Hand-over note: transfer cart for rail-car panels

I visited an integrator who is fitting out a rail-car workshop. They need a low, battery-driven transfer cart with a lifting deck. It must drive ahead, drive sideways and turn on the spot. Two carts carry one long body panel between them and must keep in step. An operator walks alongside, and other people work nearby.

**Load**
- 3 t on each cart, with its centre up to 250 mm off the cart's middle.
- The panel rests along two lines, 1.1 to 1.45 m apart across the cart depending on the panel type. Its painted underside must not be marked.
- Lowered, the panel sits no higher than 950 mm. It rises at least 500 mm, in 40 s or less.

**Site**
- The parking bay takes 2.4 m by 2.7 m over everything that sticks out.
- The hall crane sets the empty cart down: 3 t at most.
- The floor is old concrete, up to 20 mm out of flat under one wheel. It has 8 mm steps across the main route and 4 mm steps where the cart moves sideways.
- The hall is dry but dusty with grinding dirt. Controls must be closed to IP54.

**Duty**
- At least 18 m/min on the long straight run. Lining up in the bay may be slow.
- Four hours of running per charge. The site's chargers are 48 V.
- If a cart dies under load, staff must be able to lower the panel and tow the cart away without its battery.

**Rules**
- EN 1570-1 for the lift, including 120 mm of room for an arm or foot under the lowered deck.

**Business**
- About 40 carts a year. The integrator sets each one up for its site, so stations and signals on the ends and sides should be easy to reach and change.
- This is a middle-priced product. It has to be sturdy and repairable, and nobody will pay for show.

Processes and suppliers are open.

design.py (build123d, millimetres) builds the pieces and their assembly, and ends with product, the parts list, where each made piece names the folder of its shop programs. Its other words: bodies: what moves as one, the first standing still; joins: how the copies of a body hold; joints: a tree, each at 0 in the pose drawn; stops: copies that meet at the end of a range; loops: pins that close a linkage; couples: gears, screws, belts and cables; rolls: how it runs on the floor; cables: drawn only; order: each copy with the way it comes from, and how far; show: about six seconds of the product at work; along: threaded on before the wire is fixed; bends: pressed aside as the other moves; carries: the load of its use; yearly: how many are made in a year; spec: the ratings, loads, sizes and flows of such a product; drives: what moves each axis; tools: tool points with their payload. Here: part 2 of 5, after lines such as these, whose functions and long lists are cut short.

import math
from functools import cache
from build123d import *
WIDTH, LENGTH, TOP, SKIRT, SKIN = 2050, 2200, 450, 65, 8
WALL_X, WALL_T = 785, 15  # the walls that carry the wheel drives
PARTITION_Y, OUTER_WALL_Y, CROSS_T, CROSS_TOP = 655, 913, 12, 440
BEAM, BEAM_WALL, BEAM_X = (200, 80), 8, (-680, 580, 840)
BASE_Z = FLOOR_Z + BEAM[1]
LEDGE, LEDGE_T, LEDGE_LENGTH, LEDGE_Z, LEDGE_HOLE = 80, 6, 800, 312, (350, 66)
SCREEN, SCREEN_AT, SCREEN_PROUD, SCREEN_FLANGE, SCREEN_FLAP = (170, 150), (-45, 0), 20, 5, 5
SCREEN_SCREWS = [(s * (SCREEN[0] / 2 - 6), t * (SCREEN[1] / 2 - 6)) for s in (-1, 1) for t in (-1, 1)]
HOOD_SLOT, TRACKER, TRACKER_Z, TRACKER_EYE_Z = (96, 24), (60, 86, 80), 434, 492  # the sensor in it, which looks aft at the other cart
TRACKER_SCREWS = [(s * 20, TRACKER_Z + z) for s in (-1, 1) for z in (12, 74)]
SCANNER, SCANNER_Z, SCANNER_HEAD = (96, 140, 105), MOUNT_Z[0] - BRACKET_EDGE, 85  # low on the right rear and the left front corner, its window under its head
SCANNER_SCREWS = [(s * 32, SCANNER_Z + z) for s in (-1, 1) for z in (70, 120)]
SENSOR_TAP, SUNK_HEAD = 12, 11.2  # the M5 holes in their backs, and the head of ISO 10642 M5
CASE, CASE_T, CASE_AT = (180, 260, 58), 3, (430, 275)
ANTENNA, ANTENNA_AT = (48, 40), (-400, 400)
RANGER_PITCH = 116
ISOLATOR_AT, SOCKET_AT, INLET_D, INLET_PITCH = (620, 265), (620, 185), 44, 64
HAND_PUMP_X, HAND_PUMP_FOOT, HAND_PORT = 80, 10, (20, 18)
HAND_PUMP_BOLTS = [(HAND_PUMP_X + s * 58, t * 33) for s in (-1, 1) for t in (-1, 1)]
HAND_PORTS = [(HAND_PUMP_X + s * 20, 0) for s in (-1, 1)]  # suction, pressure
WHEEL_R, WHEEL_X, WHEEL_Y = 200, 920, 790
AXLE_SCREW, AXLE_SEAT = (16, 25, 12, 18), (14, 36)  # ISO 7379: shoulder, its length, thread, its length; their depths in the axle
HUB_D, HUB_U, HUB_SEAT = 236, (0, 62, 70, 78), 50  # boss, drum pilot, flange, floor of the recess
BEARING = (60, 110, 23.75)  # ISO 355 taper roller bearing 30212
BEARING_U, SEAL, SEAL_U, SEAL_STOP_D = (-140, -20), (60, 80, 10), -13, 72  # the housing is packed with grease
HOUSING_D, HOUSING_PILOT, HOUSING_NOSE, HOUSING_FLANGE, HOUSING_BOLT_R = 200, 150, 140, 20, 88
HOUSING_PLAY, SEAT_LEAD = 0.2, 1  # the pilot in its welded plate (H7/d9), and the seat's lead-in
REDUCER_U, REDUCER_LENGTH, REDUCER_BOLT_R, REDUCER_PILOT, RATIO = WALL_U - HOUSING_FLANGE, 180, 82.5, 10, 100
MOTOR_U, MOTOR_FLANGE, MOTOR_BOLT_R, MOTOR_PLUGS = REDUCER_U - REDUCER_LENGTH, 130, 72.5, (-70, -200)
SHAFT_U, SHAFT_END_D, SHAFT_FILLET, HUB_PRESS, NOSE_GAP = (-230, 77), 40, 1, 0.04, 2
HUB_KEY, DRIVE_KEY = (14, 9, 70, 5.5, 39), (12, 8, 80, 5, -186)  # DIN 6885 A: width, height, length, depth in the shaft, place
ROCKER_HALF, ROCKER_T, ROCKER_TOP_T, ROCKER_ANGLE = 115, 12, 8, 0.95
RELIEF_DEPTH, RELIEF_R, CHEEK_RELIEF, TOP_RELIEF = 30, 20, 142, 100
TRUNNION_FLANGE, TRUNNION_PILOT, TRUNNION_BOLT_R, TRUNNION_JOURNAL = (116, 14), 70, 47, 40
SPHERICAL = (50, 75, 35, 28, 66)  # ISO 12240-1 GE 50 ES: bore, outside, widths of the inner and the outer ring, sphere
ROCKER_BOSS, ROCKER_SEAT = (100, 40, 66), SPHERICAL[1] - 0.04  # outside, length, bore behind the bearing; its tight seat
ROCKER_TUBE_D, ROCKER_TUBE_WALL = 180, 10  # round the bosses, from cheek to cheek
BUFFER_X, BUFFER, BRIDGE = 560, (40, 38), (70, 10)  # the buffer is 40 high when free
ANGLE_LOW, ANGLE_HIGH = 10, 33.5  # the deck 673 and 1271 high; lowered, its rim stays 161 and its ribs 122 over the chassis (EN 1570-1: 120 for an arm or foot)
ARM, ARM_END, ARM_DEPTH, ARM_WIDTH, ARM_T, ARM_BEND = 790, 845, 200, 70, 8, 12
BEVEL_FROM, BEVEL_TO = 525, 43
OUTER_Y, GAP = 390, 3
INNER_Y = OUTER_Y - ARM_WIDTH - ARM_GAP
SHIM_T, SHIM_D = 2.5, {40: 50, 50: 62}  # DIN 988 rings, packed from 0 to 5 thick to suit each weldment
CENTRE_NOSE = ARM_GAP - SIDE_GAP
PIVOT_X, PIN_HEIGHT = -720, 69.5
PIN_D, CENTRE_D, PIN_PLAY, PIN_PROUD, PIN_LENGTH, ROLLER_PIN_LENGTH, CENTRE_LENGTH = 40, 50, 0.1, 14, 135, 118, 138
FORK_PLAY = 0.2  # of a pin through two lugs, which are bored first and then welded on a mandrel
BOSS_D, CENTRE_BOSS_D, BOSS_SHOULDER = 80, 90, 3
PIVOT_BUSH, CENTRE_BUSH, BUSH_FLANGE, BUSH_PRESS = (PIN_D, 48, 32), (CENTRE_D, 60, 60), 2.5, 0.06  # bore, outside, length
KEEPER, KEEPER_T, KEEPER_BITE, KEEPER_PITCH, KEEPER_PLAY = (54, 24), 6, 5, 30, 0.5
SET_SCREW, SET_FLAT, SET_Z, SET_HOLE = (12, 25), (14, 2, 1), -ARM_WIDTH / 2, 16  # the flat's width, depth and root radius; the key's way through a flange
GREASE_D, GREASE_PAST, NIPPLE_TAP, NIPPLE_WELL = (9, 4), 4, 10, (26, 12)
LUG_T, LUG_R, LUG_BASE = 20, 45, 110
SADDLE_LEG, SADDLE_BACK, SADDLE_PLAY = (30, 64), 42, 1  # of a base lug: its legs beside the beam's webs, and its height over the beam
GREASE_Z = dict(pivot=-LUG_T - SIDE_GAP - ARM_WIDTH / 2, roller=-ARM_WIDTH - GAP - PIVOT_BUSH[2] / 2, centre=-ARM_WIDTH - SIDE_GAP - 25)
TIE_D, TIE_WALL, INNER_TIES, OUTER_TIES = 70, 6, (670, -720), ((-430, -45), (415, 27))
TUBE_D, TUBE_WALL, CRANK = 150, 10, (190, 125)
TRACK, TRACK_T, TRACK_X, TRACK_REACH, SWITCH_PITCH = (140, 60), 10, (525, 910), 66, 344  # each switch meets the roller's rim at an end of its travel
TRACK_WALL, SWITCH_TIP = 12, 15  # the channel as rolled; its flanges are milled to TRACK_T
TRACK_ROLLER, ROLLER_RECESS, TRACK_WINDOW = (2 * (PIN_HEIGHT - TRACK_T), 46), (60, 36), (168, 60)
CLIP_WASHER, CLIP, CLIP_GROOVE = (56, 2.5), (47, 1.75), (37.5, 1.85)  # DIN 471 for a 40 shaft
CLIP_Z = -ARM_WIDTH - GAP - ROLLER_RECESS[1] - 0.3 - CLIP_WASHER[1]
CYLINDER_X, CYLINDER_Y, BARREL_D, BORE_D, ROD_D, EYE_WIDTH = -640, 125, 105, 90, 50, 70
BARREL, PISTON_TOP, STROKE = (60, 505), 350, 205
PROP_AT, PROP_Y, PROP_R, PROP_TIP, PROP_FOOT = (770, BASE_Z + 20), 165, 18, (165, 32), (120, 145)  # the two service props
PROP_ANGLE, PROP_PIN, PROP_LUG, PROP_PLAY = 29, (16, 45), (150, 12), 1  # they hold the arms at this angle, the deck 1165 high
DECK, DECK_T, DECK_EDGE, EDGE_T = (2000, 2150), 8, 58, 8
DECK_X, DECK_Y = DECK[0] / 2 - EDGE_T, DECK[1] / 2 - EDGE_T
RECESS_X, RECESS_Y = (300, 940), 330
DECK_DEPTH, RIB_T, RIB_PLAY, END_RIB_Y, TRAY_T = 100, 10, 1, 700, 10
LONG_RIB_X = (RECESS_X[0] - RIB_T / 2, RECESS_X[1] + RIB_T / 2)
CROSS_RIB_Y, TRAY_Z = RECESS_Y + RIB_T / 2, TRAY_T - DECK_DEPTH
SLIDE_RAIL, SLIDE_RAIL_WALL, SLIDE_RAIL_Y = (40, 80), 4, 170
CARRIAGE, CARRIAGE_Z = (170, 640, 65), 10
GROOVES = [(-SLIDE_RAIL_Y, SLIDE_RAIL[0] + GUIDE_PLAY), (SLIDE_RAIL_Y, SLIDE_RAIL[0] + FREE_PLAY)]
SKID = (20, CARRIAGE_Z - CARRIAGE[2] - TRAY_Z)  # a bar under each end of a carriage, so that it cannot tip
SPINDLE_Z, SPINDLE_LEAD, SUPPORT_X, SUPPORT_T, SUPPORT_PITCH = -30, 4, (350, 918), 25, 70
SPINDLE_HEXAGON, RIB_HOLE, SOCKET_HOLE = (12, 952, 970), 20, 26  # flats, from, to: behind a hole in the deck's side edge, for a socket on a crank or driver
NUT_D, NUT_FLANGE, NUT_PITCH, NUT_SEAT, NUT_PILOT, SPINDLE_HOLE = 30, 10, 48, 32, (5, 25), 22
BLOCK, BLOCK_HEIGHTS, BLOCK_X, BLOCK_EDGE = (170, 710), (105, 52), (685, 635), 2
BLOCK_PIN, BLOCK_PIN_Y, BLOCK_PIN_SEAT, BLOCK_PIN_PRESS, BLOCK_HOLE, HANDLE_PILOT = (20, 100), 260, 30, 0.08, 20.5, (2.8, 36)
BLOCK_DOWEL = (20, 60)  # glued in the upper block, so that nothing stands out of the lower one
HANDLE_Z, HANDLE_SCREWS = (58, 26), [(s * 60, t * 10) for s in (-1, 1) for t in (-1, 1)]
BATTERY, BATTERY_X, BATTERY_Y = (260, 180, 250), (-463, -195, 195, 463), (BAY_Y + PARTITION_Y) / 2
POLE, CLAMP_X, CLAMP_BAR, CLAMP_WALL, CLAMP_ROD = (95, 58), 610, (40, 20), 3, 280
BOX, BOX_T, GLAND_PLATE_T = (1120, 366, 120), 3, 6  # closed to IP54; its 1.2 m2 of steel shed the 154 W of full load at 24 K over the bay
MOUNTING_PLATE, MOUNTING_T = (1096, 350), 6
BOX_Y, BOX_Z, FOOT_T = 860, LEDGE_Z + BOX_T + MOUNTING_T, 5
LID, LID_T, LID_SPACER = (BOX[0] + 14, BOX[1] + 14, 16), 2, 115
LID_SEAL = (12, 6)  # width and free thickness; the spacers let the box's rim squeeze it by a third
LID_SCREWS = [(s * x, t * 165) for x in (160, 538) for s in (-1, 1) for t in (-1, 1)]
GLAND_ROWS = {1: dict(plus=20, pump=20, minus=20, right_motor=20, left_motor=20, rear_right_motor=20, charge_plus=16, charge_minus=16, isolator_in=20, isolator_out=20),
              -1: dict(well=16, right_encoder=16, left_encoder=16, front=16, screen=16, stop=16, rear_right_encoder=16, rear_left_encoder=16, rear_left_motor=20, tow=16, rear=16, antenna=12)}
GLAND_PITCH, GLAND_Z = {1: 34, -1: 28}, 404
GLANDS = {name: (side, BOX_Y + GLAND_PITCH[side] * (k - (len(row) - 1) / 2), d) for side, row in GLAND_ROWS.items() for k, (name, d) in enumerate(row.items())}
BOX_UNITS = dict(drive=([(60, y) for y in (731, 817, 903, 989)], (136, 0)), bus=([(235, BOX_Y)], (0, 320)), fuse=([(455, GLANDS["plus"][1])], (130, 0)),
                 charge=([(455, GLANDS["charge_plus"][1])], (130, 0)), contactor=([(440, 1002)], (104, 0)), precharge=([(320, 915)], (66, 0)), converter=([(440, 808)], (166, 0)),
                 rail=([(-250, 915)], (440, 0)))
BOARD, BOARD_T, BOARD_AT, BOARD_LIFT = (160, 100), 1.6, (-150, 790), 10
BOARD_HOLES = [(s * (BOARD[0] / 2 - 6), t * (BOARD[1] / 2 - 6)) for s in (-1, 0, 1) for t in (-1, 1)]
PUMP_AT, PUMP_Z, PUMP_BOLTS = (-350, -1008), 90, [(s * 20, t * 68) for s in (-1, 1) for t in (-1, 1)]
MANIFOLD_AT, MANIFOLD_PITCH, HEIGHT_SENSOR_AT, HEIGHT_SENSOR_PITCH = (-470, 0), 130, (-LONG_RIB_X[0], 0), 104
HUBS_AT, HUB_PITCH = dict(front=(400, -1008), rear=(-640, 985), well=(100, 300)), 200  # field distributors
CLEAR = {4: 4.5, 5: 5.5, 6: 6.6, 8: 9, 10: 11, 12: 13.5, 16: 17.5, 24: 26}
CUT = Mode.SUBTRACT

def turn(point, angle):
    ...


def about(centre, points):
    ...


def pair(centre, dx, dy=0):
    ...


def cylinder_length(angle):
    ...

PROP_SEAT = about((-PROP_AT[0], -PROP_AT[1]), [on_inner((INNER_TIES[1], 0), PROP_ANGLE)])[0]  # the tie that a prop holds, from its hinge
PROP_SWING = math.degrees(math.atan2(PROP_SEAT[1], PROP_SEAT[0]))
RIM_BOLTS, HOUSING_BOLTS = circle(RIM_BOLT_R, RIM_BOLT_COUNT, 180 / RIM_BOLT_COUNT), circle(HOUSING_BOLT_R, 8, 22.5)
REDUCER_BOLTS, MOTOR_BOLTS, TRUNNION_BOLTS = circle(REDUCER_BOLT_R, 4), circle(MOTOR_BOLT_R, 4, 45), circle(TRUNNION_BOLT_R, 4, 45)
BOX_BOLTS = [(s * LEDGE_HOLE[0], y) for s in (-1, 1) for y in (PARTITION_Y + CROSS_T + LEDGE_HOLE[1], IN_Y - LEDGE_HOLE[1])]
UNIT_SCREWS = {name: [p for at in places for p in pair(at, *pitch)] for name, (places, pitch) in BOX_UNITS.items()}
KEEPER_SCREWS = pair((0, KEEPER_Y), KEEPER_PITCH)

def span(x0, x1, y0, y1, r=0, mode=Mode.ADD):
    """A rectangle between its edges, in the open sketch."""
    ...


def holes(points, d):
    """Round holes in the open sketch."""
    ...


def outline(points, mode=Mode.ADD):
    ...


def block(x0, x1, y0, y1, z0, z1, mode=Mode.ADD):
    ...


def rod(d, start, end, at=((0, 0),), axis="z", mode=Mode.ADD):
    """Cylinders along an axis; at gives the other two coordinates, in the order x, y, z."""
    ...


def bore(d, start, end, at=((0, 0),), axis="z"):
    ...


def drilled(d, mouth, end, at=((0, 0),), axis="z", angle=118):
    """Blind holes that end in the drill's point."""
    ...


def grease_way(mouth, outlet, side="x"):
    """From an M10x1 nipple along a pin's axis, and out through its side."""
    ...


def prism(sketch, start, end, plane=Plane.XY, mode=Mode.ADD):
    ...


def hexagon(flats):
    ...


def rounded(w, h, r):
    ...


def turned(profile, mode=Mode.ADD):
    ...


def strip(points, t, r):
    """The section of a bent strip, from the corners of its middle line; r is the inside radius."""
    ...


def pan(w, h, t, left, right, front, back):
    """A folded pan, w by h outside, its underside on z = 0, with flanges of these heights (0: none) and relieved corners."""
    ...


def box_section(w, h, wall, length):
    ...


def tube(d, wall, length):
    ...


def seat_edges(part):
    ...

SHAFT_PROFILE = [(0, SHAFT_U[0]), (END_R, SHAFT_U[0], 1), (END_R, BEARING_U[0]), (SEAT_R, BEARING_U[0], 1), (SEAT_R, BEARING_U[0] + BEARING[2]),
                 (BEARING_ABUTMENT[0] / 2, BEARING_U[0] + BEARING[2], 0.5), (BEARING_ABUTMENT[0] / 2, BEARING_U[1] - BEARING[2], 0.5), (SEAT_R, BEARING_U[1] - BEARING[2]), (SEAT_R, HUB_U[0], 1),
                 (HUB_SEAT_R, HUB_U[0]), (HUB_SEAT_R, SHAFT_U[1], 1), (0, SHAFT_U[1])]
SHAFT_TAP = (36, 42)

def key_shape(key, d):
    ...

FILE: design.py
@cache
def make_wheel_shaft():
    with BuildPart() as part:
        turned(SHAFT_PROFILE)
        fillet(part.edges().filter_by_position(Axis.Z, HUB_U[0], HUB_U[0]).filter_by(GeomType.CIRCLE).sort_by(SortBy.RADIUS)[0], SHAFT_FILLET)
        for key, d in ((HUB_KEY, HUB_SEAT), (DRIVE_KEY, SHAFT_END_D)):
            extrude(key_shape(key, d), key[1], mode=CUT)
        bore(16, SHAFT_U[1] - SHAFT_TAP[0], SHAFT_U[1])
        bore(14, SHAFT_U[1] - SHAFT_TAP[1], SHAFT_U[1])
    return part.part


@cache
def make_key(key, d):
    with BuildPart() as part:
        extrude(key_shape(key, d), key[1])
    return part.part


@cache
def make_bearing_cup():
    with BuildPart() as part:
        turned([(48, 0), (BEARING[1] / 2, 0, 1), (BEARING[1] / 2, 19), (52.5, 19)])
    return part.part


@cache
def make_bearing_cone():
    with BuildPart() as part:  # with its rollers and cage
        turned([(BEARING[0] / 2, 1.75), (48.35, 1.75), (52.43, 19), (42, BEARING[2]), (BEARING[0] / 2, BEARING[2], 1)])
    return part.part


@cache
def make_lip_seal():
    with BuildPart() as part:
        turned([(SEAL[0] / 2, 0), (33, 0), (33, 7), (37, 7), (37, 0), (SEAL[1] / 2, 0), (SEAL[1] / 2, SEAL[2]), (31, SEAL[2]), (SEAL[0] / 2, 3)])
    return part.part


SHIM_PROFILE = [(49, 0), (BEARING[1] / 2 - 0.2, 0, 0.5), (BEARING[1] / 2 - 0.2, BEARING_U[0] - REDUCER_U - REDUCER_PILOT, 0.5), (49, BEARING_U[0] - REDUCER_U - REDUCER_PILOT)]


@cache
def make_shim_ring():
    """Ground to the gap measured in its own drive, less 0.05 of end play."""
    with BuildPart() as part:
        turned(SHIM_PROFILE)
    return part.part


@cache
def make_reducer_case():
    back = -REDUCER_LENGTH
    with BuildPart() as part:
        turned([(48, 8.2), (28.2, 8.2), (28.2, REDUCER_PILOT), (BEARING[1] / 2 - 0.02, REDUCER_PILOT, 1), (BEARING[1] / 2 - 0.02, 0), (95, 0, 1), (95, -14, 1), (65, -14), (65, back + 30), (48, back + 30)])
        prism(rounded(MOTOR_FLANGE, MOTOR_FLANGE, 12), back, back + 30)
        bore(110, back, back + 6)
        bore(50.2, back, back + 30)
        bore(CLEAR[10], -14, 0, REDUCER_BOLTS)
        bore(8, back, back + 22, MOTOR_BOLTS)
    return part.part


@cache
def make_reducer_output():
    with BuildPart() as part:
        floor, nose = SHAFT_U[0] - REDUCER_U - 3, BEARING_U[0] - REDUCER_U - NOSE_GAP
        rod(95.8, -105, 8)
        rod(56, 8, nose)
        bore(SHAFT_END_D, floor, nose)
        block(0, SHAFT_END_D / 2 + 3.3, -DRIVE_KEY[0] / 2, DRIVE_KEY[0] / 2, floor, nose, CUT)
    return part.part


@cache
def make_reducer_input():
    back = -REDUCER_LENGTH
    with BuildPart() as part:
        rod(50, back + 8, back + 30.2)
        rod(70, back + 30.2, -105.2)
        bore(22, back, back + 54)
        block(0, 13.8, -3, 3, back, back + 54, CUT)
    return part.part


@cache
def make_motor_stator():
    """With its brake and encoder; both plugs stand on top, along -x."""
    with BuildPart() as part:
        turned([(0, 4), (54.98, 4, 0.5), (54.98, -12), (62, -12), (62, -165), (60, -165), (60, -168), (62, -168), (62, -225, 2), (46, -225), (46, -265, 6), (0, -265)])
        prism(rounded(MOTOR_FLANGE, MOTOR_FLANGE, 12), -12, 0)
        bore(CLEAR[8], -12, 0, MOTOR_BOLTS)
        for u in MOTOR_PLUGS:
            block(-95, -55, -14, 14, u - 14, u + 14)
            rod(22, u - 40, u, [(-82, 0)])
        bore(22.1, -250, 4)
        bore(70.6, -150, -25)
    return part.part


@cache
def make_motor_rotor():
    with BuildPart() as part:
        rod(22, -249.8, 50)
        rod(70, -149.8, -25.2)
        block(0, 13.5, -3, 3, 10, 48)
    return part.part


# ================================================================ rocker
def end_reliefs(width):
    with Locations(*pair((0, 0), 2 * WALL_X)):
        RectangleRounded(2 * RELIEF_DEPTH, width, RELIEF_R, mode=CUT)


@cache
def make_rocker_cheek():
    with BuildPart() as part:
        with BuildSketch():
            span(-WALL_X, WALL_X, -ROCKER_HALF, ROCKER_HALF)
            holes([(0, 0)], ROCKER_BOSS[0] + 0.5)
            for side in (-1, 1):
                span(side * 400, side * 660, -45, 45, 44, CUT)
            end_reliefs(CHEEK_RELIEF)
        extrude(amount=ROCKER_T)
    return part.part


@cache
def make_rocker_end(lead_in=True):
    with BuildPart() as part:
        with BuildSketch():
            span(-ROCKER_HALF, ROCKER_HALF, -ROCKER_HALF, ROCKER_HALF + ROCKER_TOP_T)
            holes([(0, 0)], HOUSING_PILOT)
            holes(HOUSING_BOLTS, CLEAR[10])
        extrude(amount=WALL_T)
        if lead_in:
            chamfer(seat_edges(part), SEAT_LEAD)
    return part.part


@cache
def make_rocker_top():
    with BuildPart() as part:
        with BuildSketch():
            span(-WALL_X, WALL_X, 6 - ROCKER_HALF, ROCKER_HALF - 6)
            for side in (-1, 1):
                span(side * 150, side * 510, -65, 65, 30, CUT)
            end_reliefs(TOP_RELIEF)
            holes(pair((0, 0), 2 * BUFFER_X), 8)
        extrude(amount=ROCKER_TOP_T)
    return part.part


ROCKER_BOSS_PROFILE = [(ROCKER_SEAT / 2, 0, 1), (ROCKER_BOSS[0] / 2, 0, 1), (ROCKER_BOSS[0] / 2, -ROCKER_T), (ROCKER_BOSS[0] / 2 + BOSS_SHOULDER, -ROCKER_T, 0.5),
                       (ROCKER_BOSS[0] / 2 + BOSS_SHOULDER, -ROCKER_BOSS[1], 1), (ROCKER_BOSS[2] / 2, -ROCKER_BOSS[1], 1), (ROCKER_BOSS[2] / 2, -SPHERICAL[3]), (ROCKER_SEAT / 2, -SPHERICAL[3])]


@cache
def make_rocker_boss():
    with BuildPart() as part:
        turned(ROCKER_BOSS_PROFILE)
    return part.part


@cache
def make_rocker_tube():
    """Keeps the open beam from twisting when its two wheels drive against each other, sideways and in turns."""
    return tube(ROCKER_TUBE_D, ROCKER_TUBE_WALL, 2 * (ROCKER_HALF - ROCKER_T))


@cache
def make_rocker_bearing():
    """Spherical, so that the trunnions in two welded walls need not be in line."""
    with BuildPart() as part:
        turned([(0, -SPHERICAL[3] / 2), (SPHERICAL[1] / 2, -SPHERICAL[3] / 2, 1), (SPHERICAL[1] / 2, SPHERICAL[3] / 2, 1), (0, SPHERICAL[3] / 2)])
        Sphere(SPHERICAL[4] / 2 + 0.04, mode=CUT)
    return part.part


@cache
def make_rocker_bearing_ball():
    with BuildPart() as part:
        Sphere(SPHERICAL[4] / 2)
        rod(SPHERICAL[1], -SPHERICAL[2] / 2, SPHERICAL[2] / 2, mode=Mode.INTERSECT)
        bore(SPHERICAL[0], -SPHERICAL[2], SPHERICAL[2])
    return part.part


TRUNNION_REACH = OUTER_WALL_Y + CROSS_T - WHEEL_Y - ROCKER_HALF  # from its flange to the rocker's cheek
TRUNNION_SHOULDER, TRUNNION_GREASE_Z = TRUNNION_REACH - (SPHERICAL[2] - SPHERICAL[3]) / 2 - SHIM_T, -TRUNNION_REACH - SPHERICAL[3] / 2
JOURNAL_R, JOURNAL_END = SPHERICAL[0] / 2 - 0.02, -TRUNNION_SHOULDER - TRUNNION_JOURNAL
TRUNNION_PROFILE = [(0, TRUNNION_FLANGE[1]), (0, JOURNAL_END), (JOURNAL_R, JOURNAL_END, 2), (JOURNAL_R, -TRUNNION_SHOULDER),
                    (TRUNNION_PILOT / 2, -TRUNNION_SHOULDER, 1), (TRUNNION_PILOT / 2, 0), (TRUNNION_FLANGE[0] / 2, 0, 0.5), (TRUNNION_FLANGE[0] / 2, TRUNNION_FLANGE[1], 1)]


@cache
def make_trunnion():
    with BuildPart() as part:
        turned(TRUNNION_PROFILE)
        bore(CLEAR[10], 0, TRUNNION_FLANGE[1], TRUNNION_BOLTS)
        grease_way(TRUNNION_FLANGE[1], TRUNNION_GREASE_Z)
    return part.part


@cache
def make_buffer():
    with BuildPart() as part:
        turned([(0, -ROCKER_TOP_T), (4, -ROCKER_TOP_T), (4, 0), (BUFFER[0] / 2, 0), (BUFFER[0] / 2 - 4, BUFFER[1], 3), (0, BUFFER[1])])
    return part.part


# ================================================================ scissor
@cache
def make_arm_cheek():
    half = [(-ARM_END, ARM_DEPTH / 2), (BEVEL_FROM, ARM_DEPTH / 2), (ARM_END, BEVEL_TO)]
    with BuildPart() as part:
        with BuildSketch() as sketch:
            outline(half + [(-s, -t) for s, t in half])
            fillet([v for v in sketch.vertices() if abs(v.X) > ARM and abs(v.Y) > BEVEL_TO + 1], ARM_BEND + ARM_T)
            holes(pair((0, 0), 2 * ARM), BOSS_D + 0.5)
            holes([(0, 0)], CENTRE_BOSS_D + 0.5)
        extrude(amount=ARM_T)
    return part.part


@cache
def make_arm_flange():
    """Closes one end and one long side of an arm, between its cheeks."""
    s, t = ARM_END - ARM_T / 2, ARM_DEPTH / 2 - ARM_T / 2
    with BuildPart() as part:
        section = strip([(-s, 2 - BEVEL_TO), (-s, t), (BEVEL_FROM, t), (ARM_END - ARM_T - 2, BEVEL_TO - 2.3)], ARM_T, ARM_BEND)
        extrude(section, ARM_WIDTH / 2 - ARM_T, both=True)
        bore(SET_HOLE, t - ARM_T, t + ARM_T, axis="y")  # to the set screws; they also vent the box while it is welded
        bore(SET_HOLE, -s - ARM_T, ARM_T - s, axis="x")
    return part.part


def boss_profile(outside, inside, nose=0):
    """Its shoulders space the two cheeks; its nose stands out of the arm."""
    half = [(inside / 2, 0, 1), (outside / 2, 0, 1), (outside / 2, -ARM_T), (outside / 2 + BOSS_SHOULDER, -ARM_T, 0.5)]
    return [(r, z or nose, *c) for r, z, *c in half] + [(r, -ARM_WIDTH - z, *c) for r, z, *c in half[::-1]]


def boss(outside, inside, locks, nose=0):
    with BuildPart() as part:
        turned(boss_profile(outside, inside, nose))
        if locks:
            bore(SET_SCREW[0], 0, outside, [(0, SET_Z)], "y")
    return part.part


@cache
def make_pivot_boss():
    return boss(BOSS_D, PIVOT_BUSH[1], False)


@cache
def make_roller_boss():
    return boss(BOSS_D, PIN_D, True)


@cache
def make_centre_boss_inner():
    return boss(CENTRE_BOSS_D, CENTRE_BUSH[1], False, CENTRE_NOSE)


@cache
def make_centre_boss_outer():
    return boss(CENTRE_BOSS_D, CENTRE_D, True)


def bush_profile(inside, outside, length):
    r = (outside + BUSH_PRESS) / 2
    return [(inside / 2, BUSH_FLANGE, 0.5), (outside / 2 + 5, BUSH_FLANGE), (outside / 2 + 5, 0), (r, 0), (r, -length, 1), (inside / 2, -length, 0.5)]


@cache
def make_pivot_bush():
    with BuildPart() as part:
        turned(bush_profile(*PIVOT_BUSH))
    return part.part


@cache
def make_centre_bush():
    with BuildPart() as part:
        turned(bush_profile(*CENTRE_BUSH))
    return part.part


def pin_profile(d, length, play=PIN_PLAY, proud=0):
    r = (d - play) / 2
    return [(0, proud), (0, proud - length), (r, proud - length, 2), (r, proud, 1)]


@cache
def make_pivot_pin():
    d = PIN_D
    with BuildPart() as part:
        turned(pin_profile(d, PIN_LENGTH, FORK_PLAY, PIN_PROUD))
        prism(Pos(d - KEEPER_BITE - KEEPER_PLAY, KEEPER_T / 2) * rounded(d, KEEPER_T + KEEPER_PLAY, KEEPER_PLAY), -d, d, Plane.YZ, CUT)
        grease_way(PIN_PROUD, GREASE_Z["pivot"])
    return part.part


def flush_pin(d, length, outlet, grooved=False):
    width, depth, root = SET_FLAT
    with BuildPart() as part:
        turned(pin_profile(d, length))
        if grooved:
            turned([(CLIP_GROOVE[0] / 2, CLIP_Z), (d, CLIP_Z), (d, CLIP_Z - CLIP_GROOVE[1]), (CLIP_GROOVE[0] / 2, CLIP_Z - CLIP_GROOVE[1])], CUT)
        prism(Pos(d - depth, SET_Z) * rounded(d, width, root), -d, d, Plane.YZ, CUT)
        bore(NIPPLE_WELL[0], -NIPPLE_WELL[1], 0)
        grease_way(-NIPPLE_WELL[1], outlet, "y")
    return part.part


@cache
def make_roller_pin():
    return flush_pin(PIN_D, ROLLER_PIN_LENGTH, GREASE_Z["roller"], grooved=True)


@cache
def make_circlip():
    with BuildPart() as part:
        with BuildSketch():
            Circle(CLIP[0] / 2)
            span(-9, 9, CLIP_GROOVE[0] / 2 - 4, CLIP[0] / 2 + 2, 2)
            holes([(0, 0)], CLIP_GROOVE[0])
            span(-1.5, 1.5, 0, CLIP[0], mode=CUT)
            holes(pair((0, CLIP[0] / 2 - 1.5), 10), 2.5)
        extrude(amount=-CLIP[1])
    return part.part


@cache
def make_centre_pin():
    return flush_pin(CENTRE_D, CENTRE_LENGTH, GREASE_Z["centre"])


@cache
def make_shim(d):
    return make_round(SHIM_D[d], 0, SHIM_T, 0.2, d + 0.1)  # a pack of rings, drawn as one


@cache
def make_keeper():
    with BuildPart() as part:
        with BuildSketch():
            RectangleRounded(*KEEPER, 4)
            holes(pair((0, 0), KEEPER_PITCH), CLEAR[8])
        extrude(amount=KEEPER_T)
    return part.part


@cache
def make_grease_nipple():
    with BuildPart() as part:
        turned([(0, -5.5), (5, -5.5), (5, 0), (2.5, 0), (2.5, 7), (3.25, 8.5), (2.2, 11), (0, 11)])
        prism(hexagon(11), 0, 4)
    return part.part


def tangents(a, ra, b, rb):
    """The corners of the two straight lines that touch two circles."""
    way, lean = math.degrees(math.atan2(b[1] - a[1], b[0] - a[0])), math.degrees(math.acos((ra - rb) / math.dist(a, b)))
    return [about(c, [turn((r, 0), way + side * lean)])[0] for side, ends in ((1, ((a, ra), (b, rb))), (-1, ((b, rb), (a, ra)))) for c, r in ends]


@cache
def make_pivot_lug():
    with BuildPart() as part:
        with BuildSketch():
            Circle(LUG_R)
            foot, flank = tangents((-LUG_BASE / 2, -PIN_HEIGHT), 0, (0, 0), LUG_R)[:2]
            outline([foot, flank, (-flank[0], flank[1]), (-foot[0], foot[1])])
            holes([(0, 0)], PIN_D)
            holes(KEEPER_SCREWS, 8)
        extrude(amount=LUG_T / 2, both=True)
    return part.part


@cache
def make_base_lug():
    """Straddles the base beam and is welded to its top and both webs. Turned round it serves a cylinder; its low back lets the other pin pass."""
    middle, top = BEAM_X[0] - PIVOT_X, -PIN_HEIGHT
    near, far = (middle + side * (BEAM[0] / 2 + SADDLE_LEG[0]) for side in (-1, 1))
    foot, back = top - SADDLE_LEG[1], top + SADDLE_BACK
    knee = (LUG_BASE / 2, back)
    with BuildPart() as part:
        with BuildSketch() as sketch:
            Circle(LUG_R)
            outline([(near, foot), (near, top), tangents((near, top), 0, (0, 0), LUG_R)[1], tangents(knee, 0, (0, 0), LUG_R)[2], knee, (far - SADDLE_LEG[0], back), (far, top), (far, foot)])
            fillet(sketch.vertices().sort_by_distance((*knee, 0))[0], 15)
            span(middle - (BEAM[0] + SADDLE_PLAY) / 2, middle + (BEAM[0] + SADDLE_PLAY) / 2, top - 2 * BEAM[1], top, 2 * BEAM_WALL - 1, CUT)
            holes([(0, 0)], PIN_D)
            holes(KEEPER_SCREWS, 8)
        extrude(amount=LUG_T / 2, both=True)
    return part.part


@cache
def make_prop():
    """Lies on the right-hand base beam. With the deck right up it is thrown over onto its foot, and the inner frame's tie sinks into its notch."""
    under = BASE_Z - PROP_AT[1]
    foot = [turn((-x, under), -PROP_SWING) for x in PROP_FOOT]
    with BuildPart() as part:
        with BuildSketch():
            Circle(PROP_R)
            outline([(0, -PROP_R), (2 * PROP_R, under), (PROP_TIP[0], under), PROP_TIP, *foot[::-1], (PROP_TIP[0] / 2, PROP_R), (0, PROP_R)])
            holes([(math.hypot(*PROP_SEAT), 0)], TIE_D + PROP_PLAY)
            holes([(0, 0)], PROP_PIN[0] + 0.5)
        extrude(amount=LUG_T / 2, both=True)
    return part.part


@cache
def make_prop_lug():
    """Its foot reaches from web to web of the beam."""
    under = BASE_Z - PROP_AT[1]
    tail = (PROP_LUG[0], under + PROP_LUG[1])
    with BuildPart() as part:
        with BuildSketch():
            Circle(PROP_R)
            outline([(-PROP_R, 0), (-PROP_R, under), (PROP_LUG[0], under), tail, tangents(tail, 0, (0, 0), PROP_R)[2]])
            holes([(0, 0)], PROP_PIN[0])
        extrude(amount=PROP_LUG[1] / 2, both=True)
    return part.part


CRANK_R, CRANK_ANGLE = math.hypot(*CRANK), math.degrees(math.atan2(CRANK[1], CRANK[0]))
CRANK_SCREWS = [turn(p, 180 - CRANK_ANGLE) for p in KEEPER_SCREWS]  # under the pin, behind the arm


@cache
def make_cylinder_lug():
    with BuildPart() as part:
        with BuildSketch():
            with Locations((CRANK_R, 0)):
                Circle(LUG_R)
            outline(tangents((0, 0), TUBE_D / 2 + 15, (CRANK_R, 0), LUG_R))
            holes([(0, 0)], TUBE_D)  # it sits on the tube as a saddle
            holes([(CRANK_R, 0)], PIN_D)
            holes(about((CRANK_R, 0), CRANK_SCREWS), 8)
        extrude(amount=LUG_T / 2, both=True)
    return part.part

@cache
def make_torque_tube():
    return tube(TUBE_D, TUBE_WALL, 2 * (INNER_Y - ARM_WIDTH))


@cache
def make_inner_tie():
    return tube(TIE_D, TIE_WALL, 2 * (INNER_Y - ARM_WIDTH))


@cache
def make_outer_tie():
    return tube(TIE_D, TIE_WALL, 2 * (OUTER_Y - ARM_WIDTH))


@cache
def make_track():
    with BuildPart() as part:
        with BuildSketch():
            span(-TRACK[0] / 2, TRACK[0] / 2, 0, TRACK[1])
            span(TRACK_T - TRACK[0] / 2, TRACK[0] / 2 - TRACK_T, TRACK_WALL, TRACK[1], mode=CUT)
        extrude(amount=(TRACK_X[1] - TRACK_X[0]) / 2, both=True)
        bore(12, 0, TRACK_WALL, pair((0, 0), 0, SWITCH_PITCH), "y")  # M12x1 for a proximity switch
        with BuildSketch(Plane.XZ):
            SlotOverall(*TRACK_WINDOW, rotation=90)  # for the circlip pliers
        extrude(amount=-TRACK_WALL, mode=CUT)
    return part.part


TRACK_ROLLER_PROFILE = [(PIVOT_BUSH[1] / 2, 0, 1), (TRACK_ROLLER[0] / 2, 0, 2), (TRACK_ROLLER[0] / 2, -TRACK_ROLLER[1], 2),
                        (ROLLER_RECESS[0] / 2, -TRACK_ROLLER[1], 1), (ROLLER_RECESS[0] / 2, -ROLLER_RECESS[1]), (PIVOT_BUSH[1] / 2, -ROLLER_RECESS[1])]


@cache
def make_track_roller():
    with BuildPart() as part:
        turned(TRACK_ROLLER_PROFILE)
    return part.part


PORT_X, PORT_U, BANJO_U, PAD_X = BARREL_D / 2 + 16, (85, 110), (85, PISTON_TOP + 20), BARREL_D / 2 + 2


def cylinder_eye(way):
    rod(80, -EYE_WIDTH / 2, EYE_WIDTH / 2, axis="y")
    block(-30, 30, -EYE_WIDTH / 2, EYE_WIDTH / 2, 0, way * BARREL[0])


@cache
def make_cylinder_barrel():
    with BuildPart() as part:
        cylinder_eye(1)
        turned([(0, BARREL[0]), (BARREL_D / 2, BARREL[0], 4), (BARREL_D / 2, BARREL[1] - 40), (BARREL_D / 2 + 3, BARREL[1] - 40), (BARREL_D / 2 + 3, BARREL[1], 3),
                (ROD_D / 2 + 0.05, BARREL[1]), (ROD_D / 2 + 0.05, PISTON_TOP), (BORE_D / 2, PISTON_TOP), (BORE_D / 2, PISTON_TOP - 50 - STROKE), (0, PISTON_TOP - 50 - STROKE)])
        bore(PIN_D, -EYE_WIDTH, EYE_WIDTH, axis="y")
        rod(26, BORE_D / 2, PAD_X, [(0, u) for u in BANJO_U], "x")
        bore(14, PAD_X - 15, PAD_X, [(0, u) for u in BANJO_U], "x")
    return part.part


@cache
def make_cylinder_rod():
    piston = PISTON_TOP - cylinder_length(ANGLE_HIGH)
    with BuildPart() as part:
        cylinder_eye(-1)
        rod(ROD_D, piston, -BARREL[0])
        rod(BORE_D - 0.1, piston - 50, piston)
        bore(PIN_D, -EYE_WIDTH, EYE_WIDTH, axis="y")
    return part.part


@cache
def make_cylinder_pipe():
    """The port block with the velocity fuse, and the pipe to the rod side."""
    with BuildPart() as part:
        block(PAD_X, PORT_X + 14, -18, 18, 70, 125)
        rod(12, 125, BANJO_U[1], [(PORT_X, 0)])
        for u in (125, 225, BANJO_U[1] - 44):
            prism(Pos(PORT_X, 0) * hexagon(21), u, u + 26)
        rod(26, PAD_X, PORT_X + 14, [(0, BANJO_U[1])], "x")
        bore(14.4, PAD_X, PORT_X + 14, [(0, u) for u in BANJO_U], "x")
    return part.part


# ================================================================ deck
@cache
def make_deck_plate():
    with BuildPart() as part:  # two halves, since a whole plate is larger than a sheet
        with BuildSketch():
            span(0, DECK_X, -DECK_Y, DECK_Y)
            span(*RECESS_X, -RECESS_Y, RECESS_Y, 4, CUT)
        extrude(amount=DECK_T)
    return part.part


def deck_edge(length, hole=0):
    with BuildPart() as part:
        with BuildSketch():
            span(-length / 2, length / 2, -DECK_EDGE, 0)
            if hole:
                holes([(0, SPINDLE_Z)], hole)
        extrude(amount=EDGE_T)
    return part.part


@cache
def make_deck_edge_end():
    return deck_edge(DECK[0])


@cache
def make_deck_edge_side():
    return deck_edge(2 * DECK_Y, SOCKET_HOLE)


def rib_slots(places, z0, z1):
    for at in places:
        for side in (-1, 1):
            span(side * at - (RIB_T + RIB_PLAY) / 2, side * at + (RIB_T + RIB_PLAY) / 2, z0, z1, mode=CUT)


DEEP_LAP, SHALLOW_LAP = -(DECK_T + DECK_DEPTH) / 2, -(DECK_T + DECK_EDGE) / 2


@cache
def make_long_rib():
    half = [(DECK_Y, -DECK_T), (DECK_Y, -DECK_EDGE), (RECESS_Y + 70, -DECK_DEPTH)]
    with BuildPart() as part:
        with BuildSketch():
            outline(half + [(-y, z) for y, z in half[::-1]])
            rib_slots([CROSS_RIB_Y], DEEP_LAP, 0)
            rib_slots([END_RIB_Y], SHALLOW_LAP, 0)
            holes([(0, SPINDLE_Z)], RIB_HOLE)
        extrude(amount=RIB_T / 2, both=True)
    return part.part


@cache
def make_cross_rib():
    half = [(DECK_X, -DECK_T), (DECK_X, -DECK_EDGE), (RECESS_X[1] + 2 * RIB_T + 5, -DECK_DEPTH)]
    with BuildPart() as part:
        with BuildSketch():
            outline(half + [(-x, z) for x, z in half[::-1]])
            rib_slots(LONG_RIB_X, -DECK_DEPTH, DEEP_LAP)
        extrude(amount=RIB_T / 2, both=True)
    return part.part


@cache
def make_end_rib():
    with BuildPart() as part:
        with BuildSketch():
            span(-DECK_X, DECK_X, -DECK_EDGE, -DECK_T)
            rib_slots(LONG_RIB_X, -DECK_EDGE, SHALLOW_LAP)
        extrude(amount=RIB_T / 2, both=True)
    return part.part


SUPPORT_SCREWS = [p for x in SUPPORT_X for p in pair((x, 0), 0, SUPPORT_PITCH)]


@cache
def make_recess_floor():
    with BuildPart() as part:
        with BuildSketch():
            span(*RECESS_X, -RECESS_Y, RECESS_Y)
            holes(SUPPORT_SCREWS, 8)
        extrude(amount=TRAY_T)
    return part.part


SLIDE_LENGTH = RECESS_X[1] - RECESS_X[0] - 16


@cache
def make_slide_rail():
    return box_section(*SLIDE_RAIL, SLIDE_RAIL_WALL, SLIDE_LENGTH)


@cache
def make_skid_bar():
    with BuildPart() as part:
        with BuildSketch():
            Rectangle(*SKID)
        extrude(amount=SLIDE_LENGTH / 2, both=True)
    return part.part


SLOT_Z, NUT_Z = TRAY_Z + SLIDE_RAIL[1] - CARRIAGE_Z, SPINDLE_Z - CARRIAGE_Z


@cache
def make_carriage():
    w, length, h = CARRIAGE
    with BuildPart() as part:
        block(-w / 2, w / 2, -length / 2, length / 2, -h, 0)
        for y, width in GROOVES:
            block(-w / 2, w / 2, y - width / 2, y + width / 2, -h, SLOT_Z, CUT)
        bore(SPINDLE_HOLE, -w / 2, w / 2, [(0, NUT_Z)], "x")
        bore(NUT_D, -w / 2, NUT_SEAT - w / 2, [(0, NUT_Z)], "x")
        drilled(NUT_PILOT[0], -w / 2, NUT_PILOT[1] - w / 2, pair((0, NUT_Z), NUT_PITCH), "x", 140)
        bore(BLOCK_PIN[0] - BLOCK_PIN_PRESS, -BLOCK_PIN_SEAT, 0, pair((0, 0), 0, 2 * BLOCK_PIN_Y))
    return part.part


@cache
def make_spindle():
    inner, outer = SUPPORT_X[0] + SUPPORT_T / 2 + 0.2, SUPPORT_X[1] - SUPPORT_T / 2 - 0.2
    with BuildPart() as part:
        rod(20, inner, outer)
        rod(14.95, inner - SUPPORT_T, SPINDLE_HEXAGON[1])
        prism(hexagon(SPINDLE_HEXAGON[0]), *SPINDLE_HEXAGON[1:])
    return part.part


@cache
def make_spindle_nut():
    with BuildPart() as part:
        with BuildSketch():
            SlotOverall(NUT_PITCH + 20, 36)
            holes(pair((0, 0), NUT_PITCH), CLEAR[6])
        extrude(amount=-NUT_FLANGE)
        rod(NUT_D - 0.1, 0, 30)
        bore(20.1, -NUT_FLANGE, 30)
    return part.part


@cache
def make_spindle_support():
    with BuildPart() as part:
        block(-SUPPORT_T / 2, SUPPORT_T / 2, -SUPPORT_PITCH / 2 - 12, SUPPORT_PITCH / 2 + 12, 0, 12)
        block(-SUPPORT_T / 2, SUPPORT_T / 2, -16, 16, 0, SPINDLE_Z - TRAY_Z)
        rod(32, -SUPPORT_T / 2, SUPPORT_T / 2, [(0, SPINDLE_Z - TRAY_Z)], "x")
        bore(15, -SUPPORT_T, SUPPORT_T, [(0, SPINDLE_Z - TRAY_Z)], "x")
        bore(CLEAR[8], 0, 12, pair((0, 0), 0, SUPPORT_PITCH))
    return part.part


def timber(height, handle_z, pin_d, pin_depth):
    with BuildPart() as part:
        with BuildSketch(Plane.XZ):
            span(-BLOCK[0] / 2, BLOCK[0] / 2, 0, height, BLOCK_EDGE)
        extrude(amount=BLOCK[1] / 2, both=True)
        drilled(pin_d, 0, pin_depth, pair((0, 0), 0, 2 * BLOCK_PIN_Y))
        for end in (-1, 1):
            drilled(HANDLE_PILOT[0], end * BLOCK[1] / 2, end * (BLOCK[1] / 2 - HANDLE_PILOT[1]), about((0, handle_z), HANDLE_SCREWS), "y")
    return part.part


@cache
def make_lower_block():
    return timber(BLOCK_HEIGHTS[0], HANDLE_Z[0], BLOCK_HOLE, BLOCK_HEIGHTS[0])


@cache
def make_upper_block():
    return timber(BLOCK_HEIGHTS[1], HANDLE_Z[1], BLOCK_DOWEL[0], BLOCK_PIN_SEAT)


@cache
def make_handle():
    with BuildPart() as part:
        with BuildLine(Plane.XZ) as bow:
            FilletPolyline((-60, 1), (-56, 34), (56, 34), (60, 1), radius=16)
        with BuildSketch(Plane(bow.line @ 0, z_dir=bow.line % 0)):
            Circle(5)
        sweep(path=bow.line)
        with BuildSketch(Plane.XZ):  # the grip swells in its middle
            with BuildLine():
                Polyline((-40, 38), (-40, 34), (40, 34), (40, 38))
                ThreePointArc((40, 38), (0, 42), (-40, 38))
            make_face()
        revolve(axis=Axis((0, 0, 34), (1, 0, 0)))
        for side in (-1, 1):
            prism(Pos(side * 60, 0) * rounded(24, 34, 6), 0, 2.5)
        with Locations(*[(x, y, 2.5) for x, y in HANDLE_SCREWS]):
            CounterSinkHole(2.2, 4, 2.5, 90)
    return part.part


# ================================================================ bought fittings and switchgear
@cache
def make_eye_bolt():
    with BuildPart() as part:
        turned([(0, -36), (12, -36, 1), (12, 0), (24, 0), (22, 12), (12, 20), (0, 20)])
        with Locations((0, 0, 42)):
            Torus(31, 9, rotation=(0, 90, 0))
    return part.part


DEVICE_LENGTH = 45


def device(head):
    """A 22 mm panel device: its head on z = 0, its M22x1 barrel and contacts behind."""
    turned([(0, -DEVICE_LENGTH), (9.5, -DEVICE_LENGTH), (9.5, -20), (11, -20), (11, 0), *head])


@cache
def make_stop_button():
    with BuildPart() as part:
        device([(15, 0), (15, 8), (11, 10), (11, 16), (20, 16), (20, 25), (17, 29), (8, 31), (0, 31)])
    return part.part


@cache
def make_lamp(d):
    with BuildPart() as part:
        device([(d / 2, 0), (d / 2, 6), (d / 2 - 2, 10), (d / 4, 14), (0, 15)])
    return part.part


@cache
def make_push_button():
    with BuildPart() as part:
        device([(15, 0), (15, 10, 1), (12, 10), (12, 13, 1), (0, 13)])
    return part.part


@cache
def make_selector():
    with BuildPart() as part:
        device([(15, 0), (15, 11, 1.5), (0, 11)])
        prism(rounded(6, 26, 2), 11, 26)
    return part.part


@cache
def make_key_switch():
    with BuildPart() as part:  # its key is drawn as one with it
        device([(15, 0), (15, 11, 1.5), (7, 11), (7, 14, 0.5), (0, 14)])
        block(-1, 1, -4, 4, 14, 20)
        prism(Pos(0, 26) * rounded(22, 16, 6), -1.5, 1.5, Plane.YZ)
    return part.part


@cache
def make_nut(d, flats, height):
    with BuildPart() as part:
        prism(hexagon(flats), 0, height)
        bore(d, 0, height)
    return part.part


@cache
def make_lock_nut():
    with BuildPart() as part:  # ISO 7040 M8
        prism(hexagon(13), 0, 6.8)
        turned([(0, 6.8), (6.1, 6.8), (5.2, 9.2), (0, 9.2)])
        bore(8, 0, 9.2)
    return part.part


@cache
def make_screen():
    """In a raised frame, under a flap with a window, two hinges and a latch."""
    (w, h), seam = SCREEN, SCREEN_PROUD - SCREEN_FLAP
    with BuildPart() as part:  # the flap is drawn as one with the frame
        prism(rounded(w, h, 5), 0, seam - 1)
        prism(rounded(w - 2, h - 2, 4), seam - 1, seam)
        prism(rounded(w, h, 5), seam, SCREEN_PROUD)
        prism(rounded(w - 36, h - 32, 4), SCREEN_PROUD - 2, SCREEN_PROUD, mode=CUT)
        rod(12, SCREEN_PROUD, SCREEN_PROUD + 5, [(9 - w / 2, 0)])
        for side in (-1, 1):
            rod(6, side * 30, side * 54, [(w / 2, seam)], "y")
        prism(rounded(w - 26, h - 26, 3), -36, 0)
        bore(CLEAR[4], 0, SCREEN_FLANGE, SCREEN_SCREWS)
        bore(8.4, SCREEN_FLANGE, SCREEN_PROUD, SCREEN_SCREWS)
    return part.part


@cache
def make_scanner():
    """Its back lies on z = 0, y is up; the window runs round under the head."""
    (w, h, depth), low = SCANNER, SCANNER_Z
    neck = low + h - SCANNER_HEAD
    with BuildPart() as part:
        prism(Pos(0, depth / 2) * rounded(w, depth, 6), -low - h, -neck, Plane.XZ)
        block(-w / 2, w / 2, low, neck, 0, 14)
        with Locations((0, neck - 22, 58)):
            Cone(36, 45, 44, rotation=(-90, 0, 0))
        rod(88, low, neck - 44, [(0, 58)], "y")
        bore(5, 0, SENSOR_TAP, SCANNER_SCREWS)
    return part.part


@cache
def make_tracking_sensor():
    """Stands like the scanner; its window lies behind the hood's slot."""
    w, h, depth = TRACKER
    with BuildPart() as part:
        prism(Pos(0, TRACKER_Z + h / 2) * rounded(w, h, 4), 0, depth)
        prism(Pos(0, TRACKER_EYE_Z) * rounded(w - 10, 18, 4), depth - 1, depth, mode=CUT)
        bore(5, 0, SENSOR_TAP, TRACKER_SCREWS)
    return part.part


def footed(w, h, height, pitch, d=5):
    """A case on a foot with two screw holes."""
    prism(rounded(w, h, 4), 0, height)
    with_x = pitch[0] > 0
    prism(rounded(*((pitch[0] + 16, min(h, 40)) if with_x else (min(w, 40), pitch[1] + 16)), 3), 0, FOOT_T)
    bore(CLEAR[d], 0, FOOT_T, pair((0, 0), *pitch))


@cache
def make_range_sensor():
    with BuildPart() as part:
        footed(96, 50, CASE[2] - 2, (RANGER_PITCH, 0))
        bore(26, CASE[2] - 4, CASE[2], pair((0, 0), 40))
    return part.part


PILOT_PIN = (0, -14)


def inlet():
    footed(48, 56, 14, (INLET_PITCH, 0), 6)
    rod(INLET_D, -40, 0)
    rod(10, -54, -40, pair((0, 0), 24))


@cache
def make_isolator():
    with BuildPart() as part:
        inlet()
        rod(36, 14, 24)
        prism(rounded(12, 50, 4), 24, 42)
    return part.part


@cache
def make_charge_socket():
    with BuildPart() as part:
        inlet()
        rod(44, 14, 30)
        rod(6, -DEVICE_LENGTH, -40, [PILOT_PIN])
    return part.part


@cache
def make_tow_socket():
    with BuildPart() as part:
        footed(48, 56, 14, (INLET_PITCH, 0), 6)
        rod(INLET_D, -40, 26)
        rod(14, -54, -40)
    return part.part


@cache
def make_antenna():
    with BuildPart() as part:
        turned([(0, -SKIN - 4), (6, -SKIN - 4), (6, 0), (ANTENNA[0] / 2, 0), (ANTENNA[0] / 2, 8), (ANTENNA[0] / 2 - 6, ANTENNA[1], 5), (0, ANTENNA[1])])
    return part.part


# ================================================================ supply, controls and hydraulics under the covers
@cache
def make_battery():
    w, d, h = BATTERY
    with BuildPart() as part:
        prism(rounded(w - 4, d - 4, 6), 0, h - 30)
        prism(rounded(w, d, 8), h - 30, h)
        rod(20, h, h + 20, pair((0, POLE[1]), 2 * POLE[0]))
        rod(24, h, h + 4, [(x, -POLE[1]) for x in (-75, 0, 75)])
    return part.part


@cache
def make_battery_clamp():
    w, h = CLAMP_BAR
    with BuildPart() as part:
        with BuildSketch():
            span(-w / 2, w / 2, 0, h)
            span(CLAMP_WALL - w / 2, w / 2 - CLAMP_WALL, CLAMP_WALL, h, mode=CUT)
        extrude(amount=CLAMP_X + 20, both=True)
        bore(CLEAR[8], 0, CLAMP_WALL, pair((0, 0), 0, 2 * CLAMP_X), "y")
    return part.part


@cache
def make_control_box():
    with BuildPart() as part:
        pan(*BOX[:2], BOX_T, 0, 0, BOX[2], BOX[2])
        bore(CLEAR[6], 0, BOX_T, about((0, -BOX_Y), BOX_BOLTS))
    return part.part


def gland_plate(side):
    """Welded tight into one end of the control box."""
    with BuildPart() as part:
        with BuildSketch() as sketch:
            span(BOX_Y - BOX[1] / 2 + BOX_T, BOX_Y + BOX[1] / 2 - BOX_T, LEDGE_Z + BOX_T, LEDGE_Z + BOX[2])
            fillet(sketch.vertices().group_by(Axis.Y)[0], BOX_T)
            for name, d in GLAND_ROWS[side].items():
                holes([(GLANDS[name][1], GLAND_Z)], d)
        extrude(amount=GLAND_PLATE_T)
    return part.part


@cache
def make_gland_plate_right():
    return gland_plate(1)


@cache
def make_gland_plate_left():
    return gland_plate(-1)


@cache
def make_box_lid():
    with BuildPart() as part:
        pan(*LID[:2], LID_T, *[LID[2]] * 4)
        bore(CLEAR[6], 0, LID_T, LID_SCREWS)
    return part.part


@cache
def make_lid_seal():
    w, h = (size - 4 * LID_T for size in LID[:2])
    with BuildPart() as part:
        with BuildSketch():
            RectangleRounded(w, h, 8)
            Rectangle(w - 2 * LID_SEAL[0], h - 2 * LID_SEAL[0], mode=CUT)
        extrude(amount=LID_SEAL[1])
    return part.part


@cache
def make_mounting_plate():
    with BuildPart() as part:
        with BuildSketch():
            with Locations((0, BOX_Y)):
                RectangleRounded(*MOUNTING_PLATE, 6)
            holes(BOX_BOLTS, CLEAR[6])
            holes(sum(UNIT_SCREWS.values(), []), 5)
            holes(about(BOARD_AT, BOARD_HOLES), 4)
            holes(about((0, BOX_Y), LID_SCREWS), 6)
        extrude(amount=MOUNTING_T)
    return part.part


DRIVE_H, DRIVE_PLUGS = 50, dict(supply=(42, -20), motor=(42, 20), encoder=(-42, -20), can=(-42, 20), sto=(-42, 0), brake=(42, 0))
ENCODER_TAP = 9  # from the middle of the encoder plug to its feed-through


@cache
def make_servo_drive():
    with BuildPart() as part:
        footed(118, 80, DRIVE_H - 10, BOX_UNITS["drive"][1])
        for name, at in DRIVE_PLUGS.items():
            with Locations((*at, DRIVE_H - 5)):
                Box(18, 9 if name in ("sto", "brake") else 28, 10)
        with Locations((0, 0, DRIVE_H - 5)), GridLocations(8, 0, 6, 1):
            Box(2.5, 76, 10)
    return part.part


@cache
def make_bus_block():
    with BuildPart() as part:
        footed(60, 300, 36, BOX_UNITS["bus"][1])
        with Locations((0, 0, 42)), GridLocations(30, 43.5, 2, 7):
            Cylinder(7, 12)
    return part.part


@cache
def make_fuse_holder():
    with BuildPart() as part:
        footed(112, 40, 34, BOX_UNITS["fuse"][1])
        rod(16, 34, 46, pair((0, 0), 80))
    return part.part


@cache
def make_contactor():
    with BuildPart() as part:
        footed(86, 60, 30, BOX_UNITS["contactor"][1])
        prism(rounded(80, 46, 8), 30, 44)
        rod(16, 44, 54, pair((0, 0), 54))
    return part.part


@cache
def make_precharge_unit():
    with BuildPart() as part:
        footed(48, 50, 30, BOX_UNITS["precharge"][1])
        block(-20, 20, 8, 22, 30, 38)
    return part.part


@cache
def make_converter():
    with BuildPart() as part:
        footed(148, 90, 38, BOX_UNITS["converter"][1])
        block(-70, -50, -35, 35, 38, 46)
    return part.part


RAIL_H = 7.5


@cache
def make_din_rail():
    half = [(17.5, RAIL_H), (12.5, RAIL_H), (12.5, 1), (-12.5, 1)]  # EN 60715 TH35-7.5
    length = BOX_UNITS["rail"][1][0] + 24
    with BuildPart() as part:
        with BuildSketch(Plane.YZ):
            outline(half + [(-12.5, RAIL_H), (-17.5, RAIL_H), (-17.5, RAIL_H - 1), (-13.5, RAIL_H - 1), (-13.5, 0), (13.5, 0), (13.5, RAIL_H - 1), (17.5, RAIL_H - 1)])
        extrude(amount=length / 2, both=True)
        bore(CLEAR[5], 0, 1, pair((0, 0), *BOX_UNITS["rail"][1]))
    return part.part


@cache
def make_rail_module(width, height):
    """A module that clips on the 35 mm rail, with a plain shoulder on each side."""
    with BuildPart() as part:
        block(-width / 2, width / 2, -45, 45, 3, 40)
        block(-width / 2, width / 2, -23, 23, 40, height)
        block(-width / 2, width / 2, -17.5, 17.5, RAIL_H - 1, RAIL_H, CUT)
        block(-width / 2, width / 2, -16.9, 16.9, 3, RAIL_H, CUT)
    return part.part


@cache
def make_controller_board():
    with BuildPart() as part:
        with BuildSketch():
            Rectangle(*BOARD)
            holes(BOARD_HOLES, 4.3)
        extrude(amount=BOARD_T)
    return part.part


HUB_H, HUB_PORTS = 34, [(x, y) for y in (-14, 14) for x in range(-70, 71, 35)]


@cache
def make_distributor():
    with BuildPart() as part:
        footed(180, 56, HUB_H - 10, (HUB_PITCH, 0))
        rod(14, HUB_H - 10, HUB_H, HUB_PORTS)
    return part.part


@cache
def make_proximity_switch():
    with BuildPart() as part:
        rod(12, -SWITCH_TIP, 30)
        rod(9, 30, 36)
    return part.part


@cache
def make_height_sensor():
    with BuildPart() as part:
        footed(70, 84, 74, (0, HEIGHT_SENSOR_PITCH))
        rod(12, 74, 90)
        rod(50, 35, 80, [(0, 40)], "x")
    return part.part


@cache
def make_power_unit():
    """Tank, manifold and motor in a row; the lowering valve and the two ports stand on the manifold."""
    with BuildPart() as part:
        rod(140, -305, -35, [(0, PUMP_Z)], "x")
        fillet(part.edges().group_by(Axis.X)[0], 18)
        rod(36, PUMP_Z + 60, PUMP_Z + 95, [(-120, -25)])  # filler and breather
        block(-32, 32, -78, 78, 0, 8)
        block(-35, 35, -55, 55, 8, PUMP_Z + 60)
        rod(38, PUMP_Z + 60, PUMP_Z + 105, [(0, -30)])
        rod(20, PUMP_Z + 60, PUMP_Z + 78, pair((0, 25), 40))
        bore(CLEAR[8], 0, 8, PUMP_BOLTS)
        rod(128, 35, 265, [(0, PUMP_Z)], "x")
        rod(110, 265, 290, [(0, PUMP_Z)], "x")
        block(170, 240, -28, 28, PUMP_Z + 55, PUMP_Z + 105)  # start contactor
    return part.part


@cache
def make_hand_pump():
    """Raises and lowers the deck of a dead cart from outside; its lever swings out of the recess."""
    x, lever = HAND_PUMP_X, (14, 52)
    with BuildPart() as part:  # lever and release knob are drawn as one with it
        block(x - 70, x + 70, -45, 45, 0, HAND_PUMP_FOOT)
        block(x - 48, x + 48, -28, 28, HAND_PUMP_FOOT, 34)
        rod(20, 34, lever[1], [(x + 5, lever[0])])  # plunger
        block(x + 34, x + 46, lever[0] - 10, lever[0] + 10, 34, lever[1] + 10)
        rod(16, -60, x + 40, [lever], "x")
        rod(24, -150, -50, [lever], "x")
        rod(24, 34, 50, [(x - 30, -15)])  # release knob
        rod(HAND_PORT[0], -HAND_PORT[1], 0, HAND_PORTS)
        bore(CLEAR[8], 0, HAND_PUMP_FOOT, HAND_PUMP_BOLTS)
    return part.part


MANIFOLD_H, TRANSMITTER_AT, TRANSMITTER_H, TRANSMITTER_TAP = 60, (-25, 0), 50, 14


@cache
def make_manifold():
    with BuildPart() as part:
        footed(90, 104, MANIFOLD_H - 10, (0, MANIFOLD_PITCH))
        rod(20, MANIFOLD_H - 10, MANIFOLD_H, [(x, y) for x in (-25, 25) for y in (-35, 35)])
        bore(14, MANIFOLD_H - 10 - TRANSMITTER_TAP, MANIFOLD_H - 10, [TRANSMITTER_AT])
    return part.part


@cache
def make_pressure_transmitter():
    with BuildPart() as part:
        turned([(0, 2 - TRANSMITTER_TAP), (7, 2 - TRANSMITTER_TAP), (7, 0), (10, 0), (10, TRANSMITTER_H - 10), (6, TRANSMITTER_H - 10), (6, TRANSMITTER_H), (0, TRANSMITTER_H)])
        prism(hexagon(22), 0, 9)
    return part.part


# ================================================================ fasteners
SOCKET_HEAD = {4: (7, 3), 5: (8.5, 4), 6: (10, 5), 8: (13, 6), 10: (16, 8)}  # head, key
BUTTON_HEAD = {4: (7.6, 2.2, 2.5), 5: (9.5, 2.75, 3), 6: (10.5, 3.3, 4), 8: (14, 4.4, 5)}  # head, height, key
HEX_HEAD = {8: (13, 5.3), 10: (16, 6.4), 14: (19, 6), 16: (24, 10)}  # flats, height


@cache
def make_socket_screw(d, length):
    head, key = SOCKET_HEAD[d]
    with BuildPart() as part:
        turned([(0, -length), (d / 2, -length, 0.5), (d / 2, 0), (head / 2, 0), (head / 2, d, d / 10), (0, d)])
        prism(hexagon(key), 0.45 * d, d, mode=CUT)
    return part.part


@cache
def make_shoulder_screw():
    d, length, thread_d, thread_length = AXLE_SCREW
    r, end = d / 2 - 0.02, -length - thread_length
    with BuildPart() as part:
        turned([(0, end), (thread_d / 2, end, 1), (thread_d / 2, -length), (r, -length, 0.5), (r, 0), (12, 0), (12, 11, 1), (0, 11)])
        prism(hexagon(8), 5, 11, mode=CUT)
    return part.part


@cache
def make_button_screw(d, length):
    head, height, key = BUTTON_HEAD[d]
    with BuildPart() as part:
        turned([(0, -length), (d / 2, -length, 0.5), (d / 2, 0), (head / 2, 0), (head / 2, 0.15 * height), (0.43 * head, 0.5 * height), (0.65 * key, height), (0, height)])
        prism(hexagon(key), 0.4 * height, height, mode=CUT)
    return part.part


@cache
def make_hex_screw(d, length):
    flats, height = HEX_HEAD[d]
    with BuildPart() as part:
        turned([(0, -length), (d / 2, -length, 0.5), (d / 2, 0), (0, 0)])
        prism(hexagon(flats), 0, height)
    return part.part


@cache
def make_sunk_screw(d, length):
    with BuildPart() as part:
        turned([(0, -length), (d / 2, -length, 0.5), (d / 2, (d - SUNK_HEAD) / 2), (SUNK_HEAD / 2, 0), (0, 0)])
        prism(hexagon(3), -2, 0, mode=CUT)
    return part.part


@cache
def make_set_screw(d, length):
    with BuildPart() as part:
        turned([(0, -length), (d / 2, -length, 0.6), (d / 2, 0), (0, 0)])
        prism(hexagon(d / 2), -8, 0, mode=CUT)
    return part.part


@cache
def make_wood_screw(d, length):
    with BuildPart() as part:
        turned([(0, -length), (d / 2, 1.2 * d - length), (d / 2, -d / 2), (d, 0), (0, 0)])
    return part.part


@cache
def make_tapping_screw(d, length):
    with BuildPart() as part:
        turned([(0, -length), (0.1 * d, -length), (d / 2, 0.8 * d - length), (d / 2, 0), (0.95 * d, 0), (0.95 * d, 0.48 * d), (0.63 * d, 0.83 * d), (0, 0.83 * d)])
    return part.part


@cache
def make_spacer(d, flats, length, stud):
    with BuildPart() as part:
        prism(hexagon(flats), 0, length)
        rod(d, -stud, 0)
        bore(d, length - 2 * d, length)
    return part.part
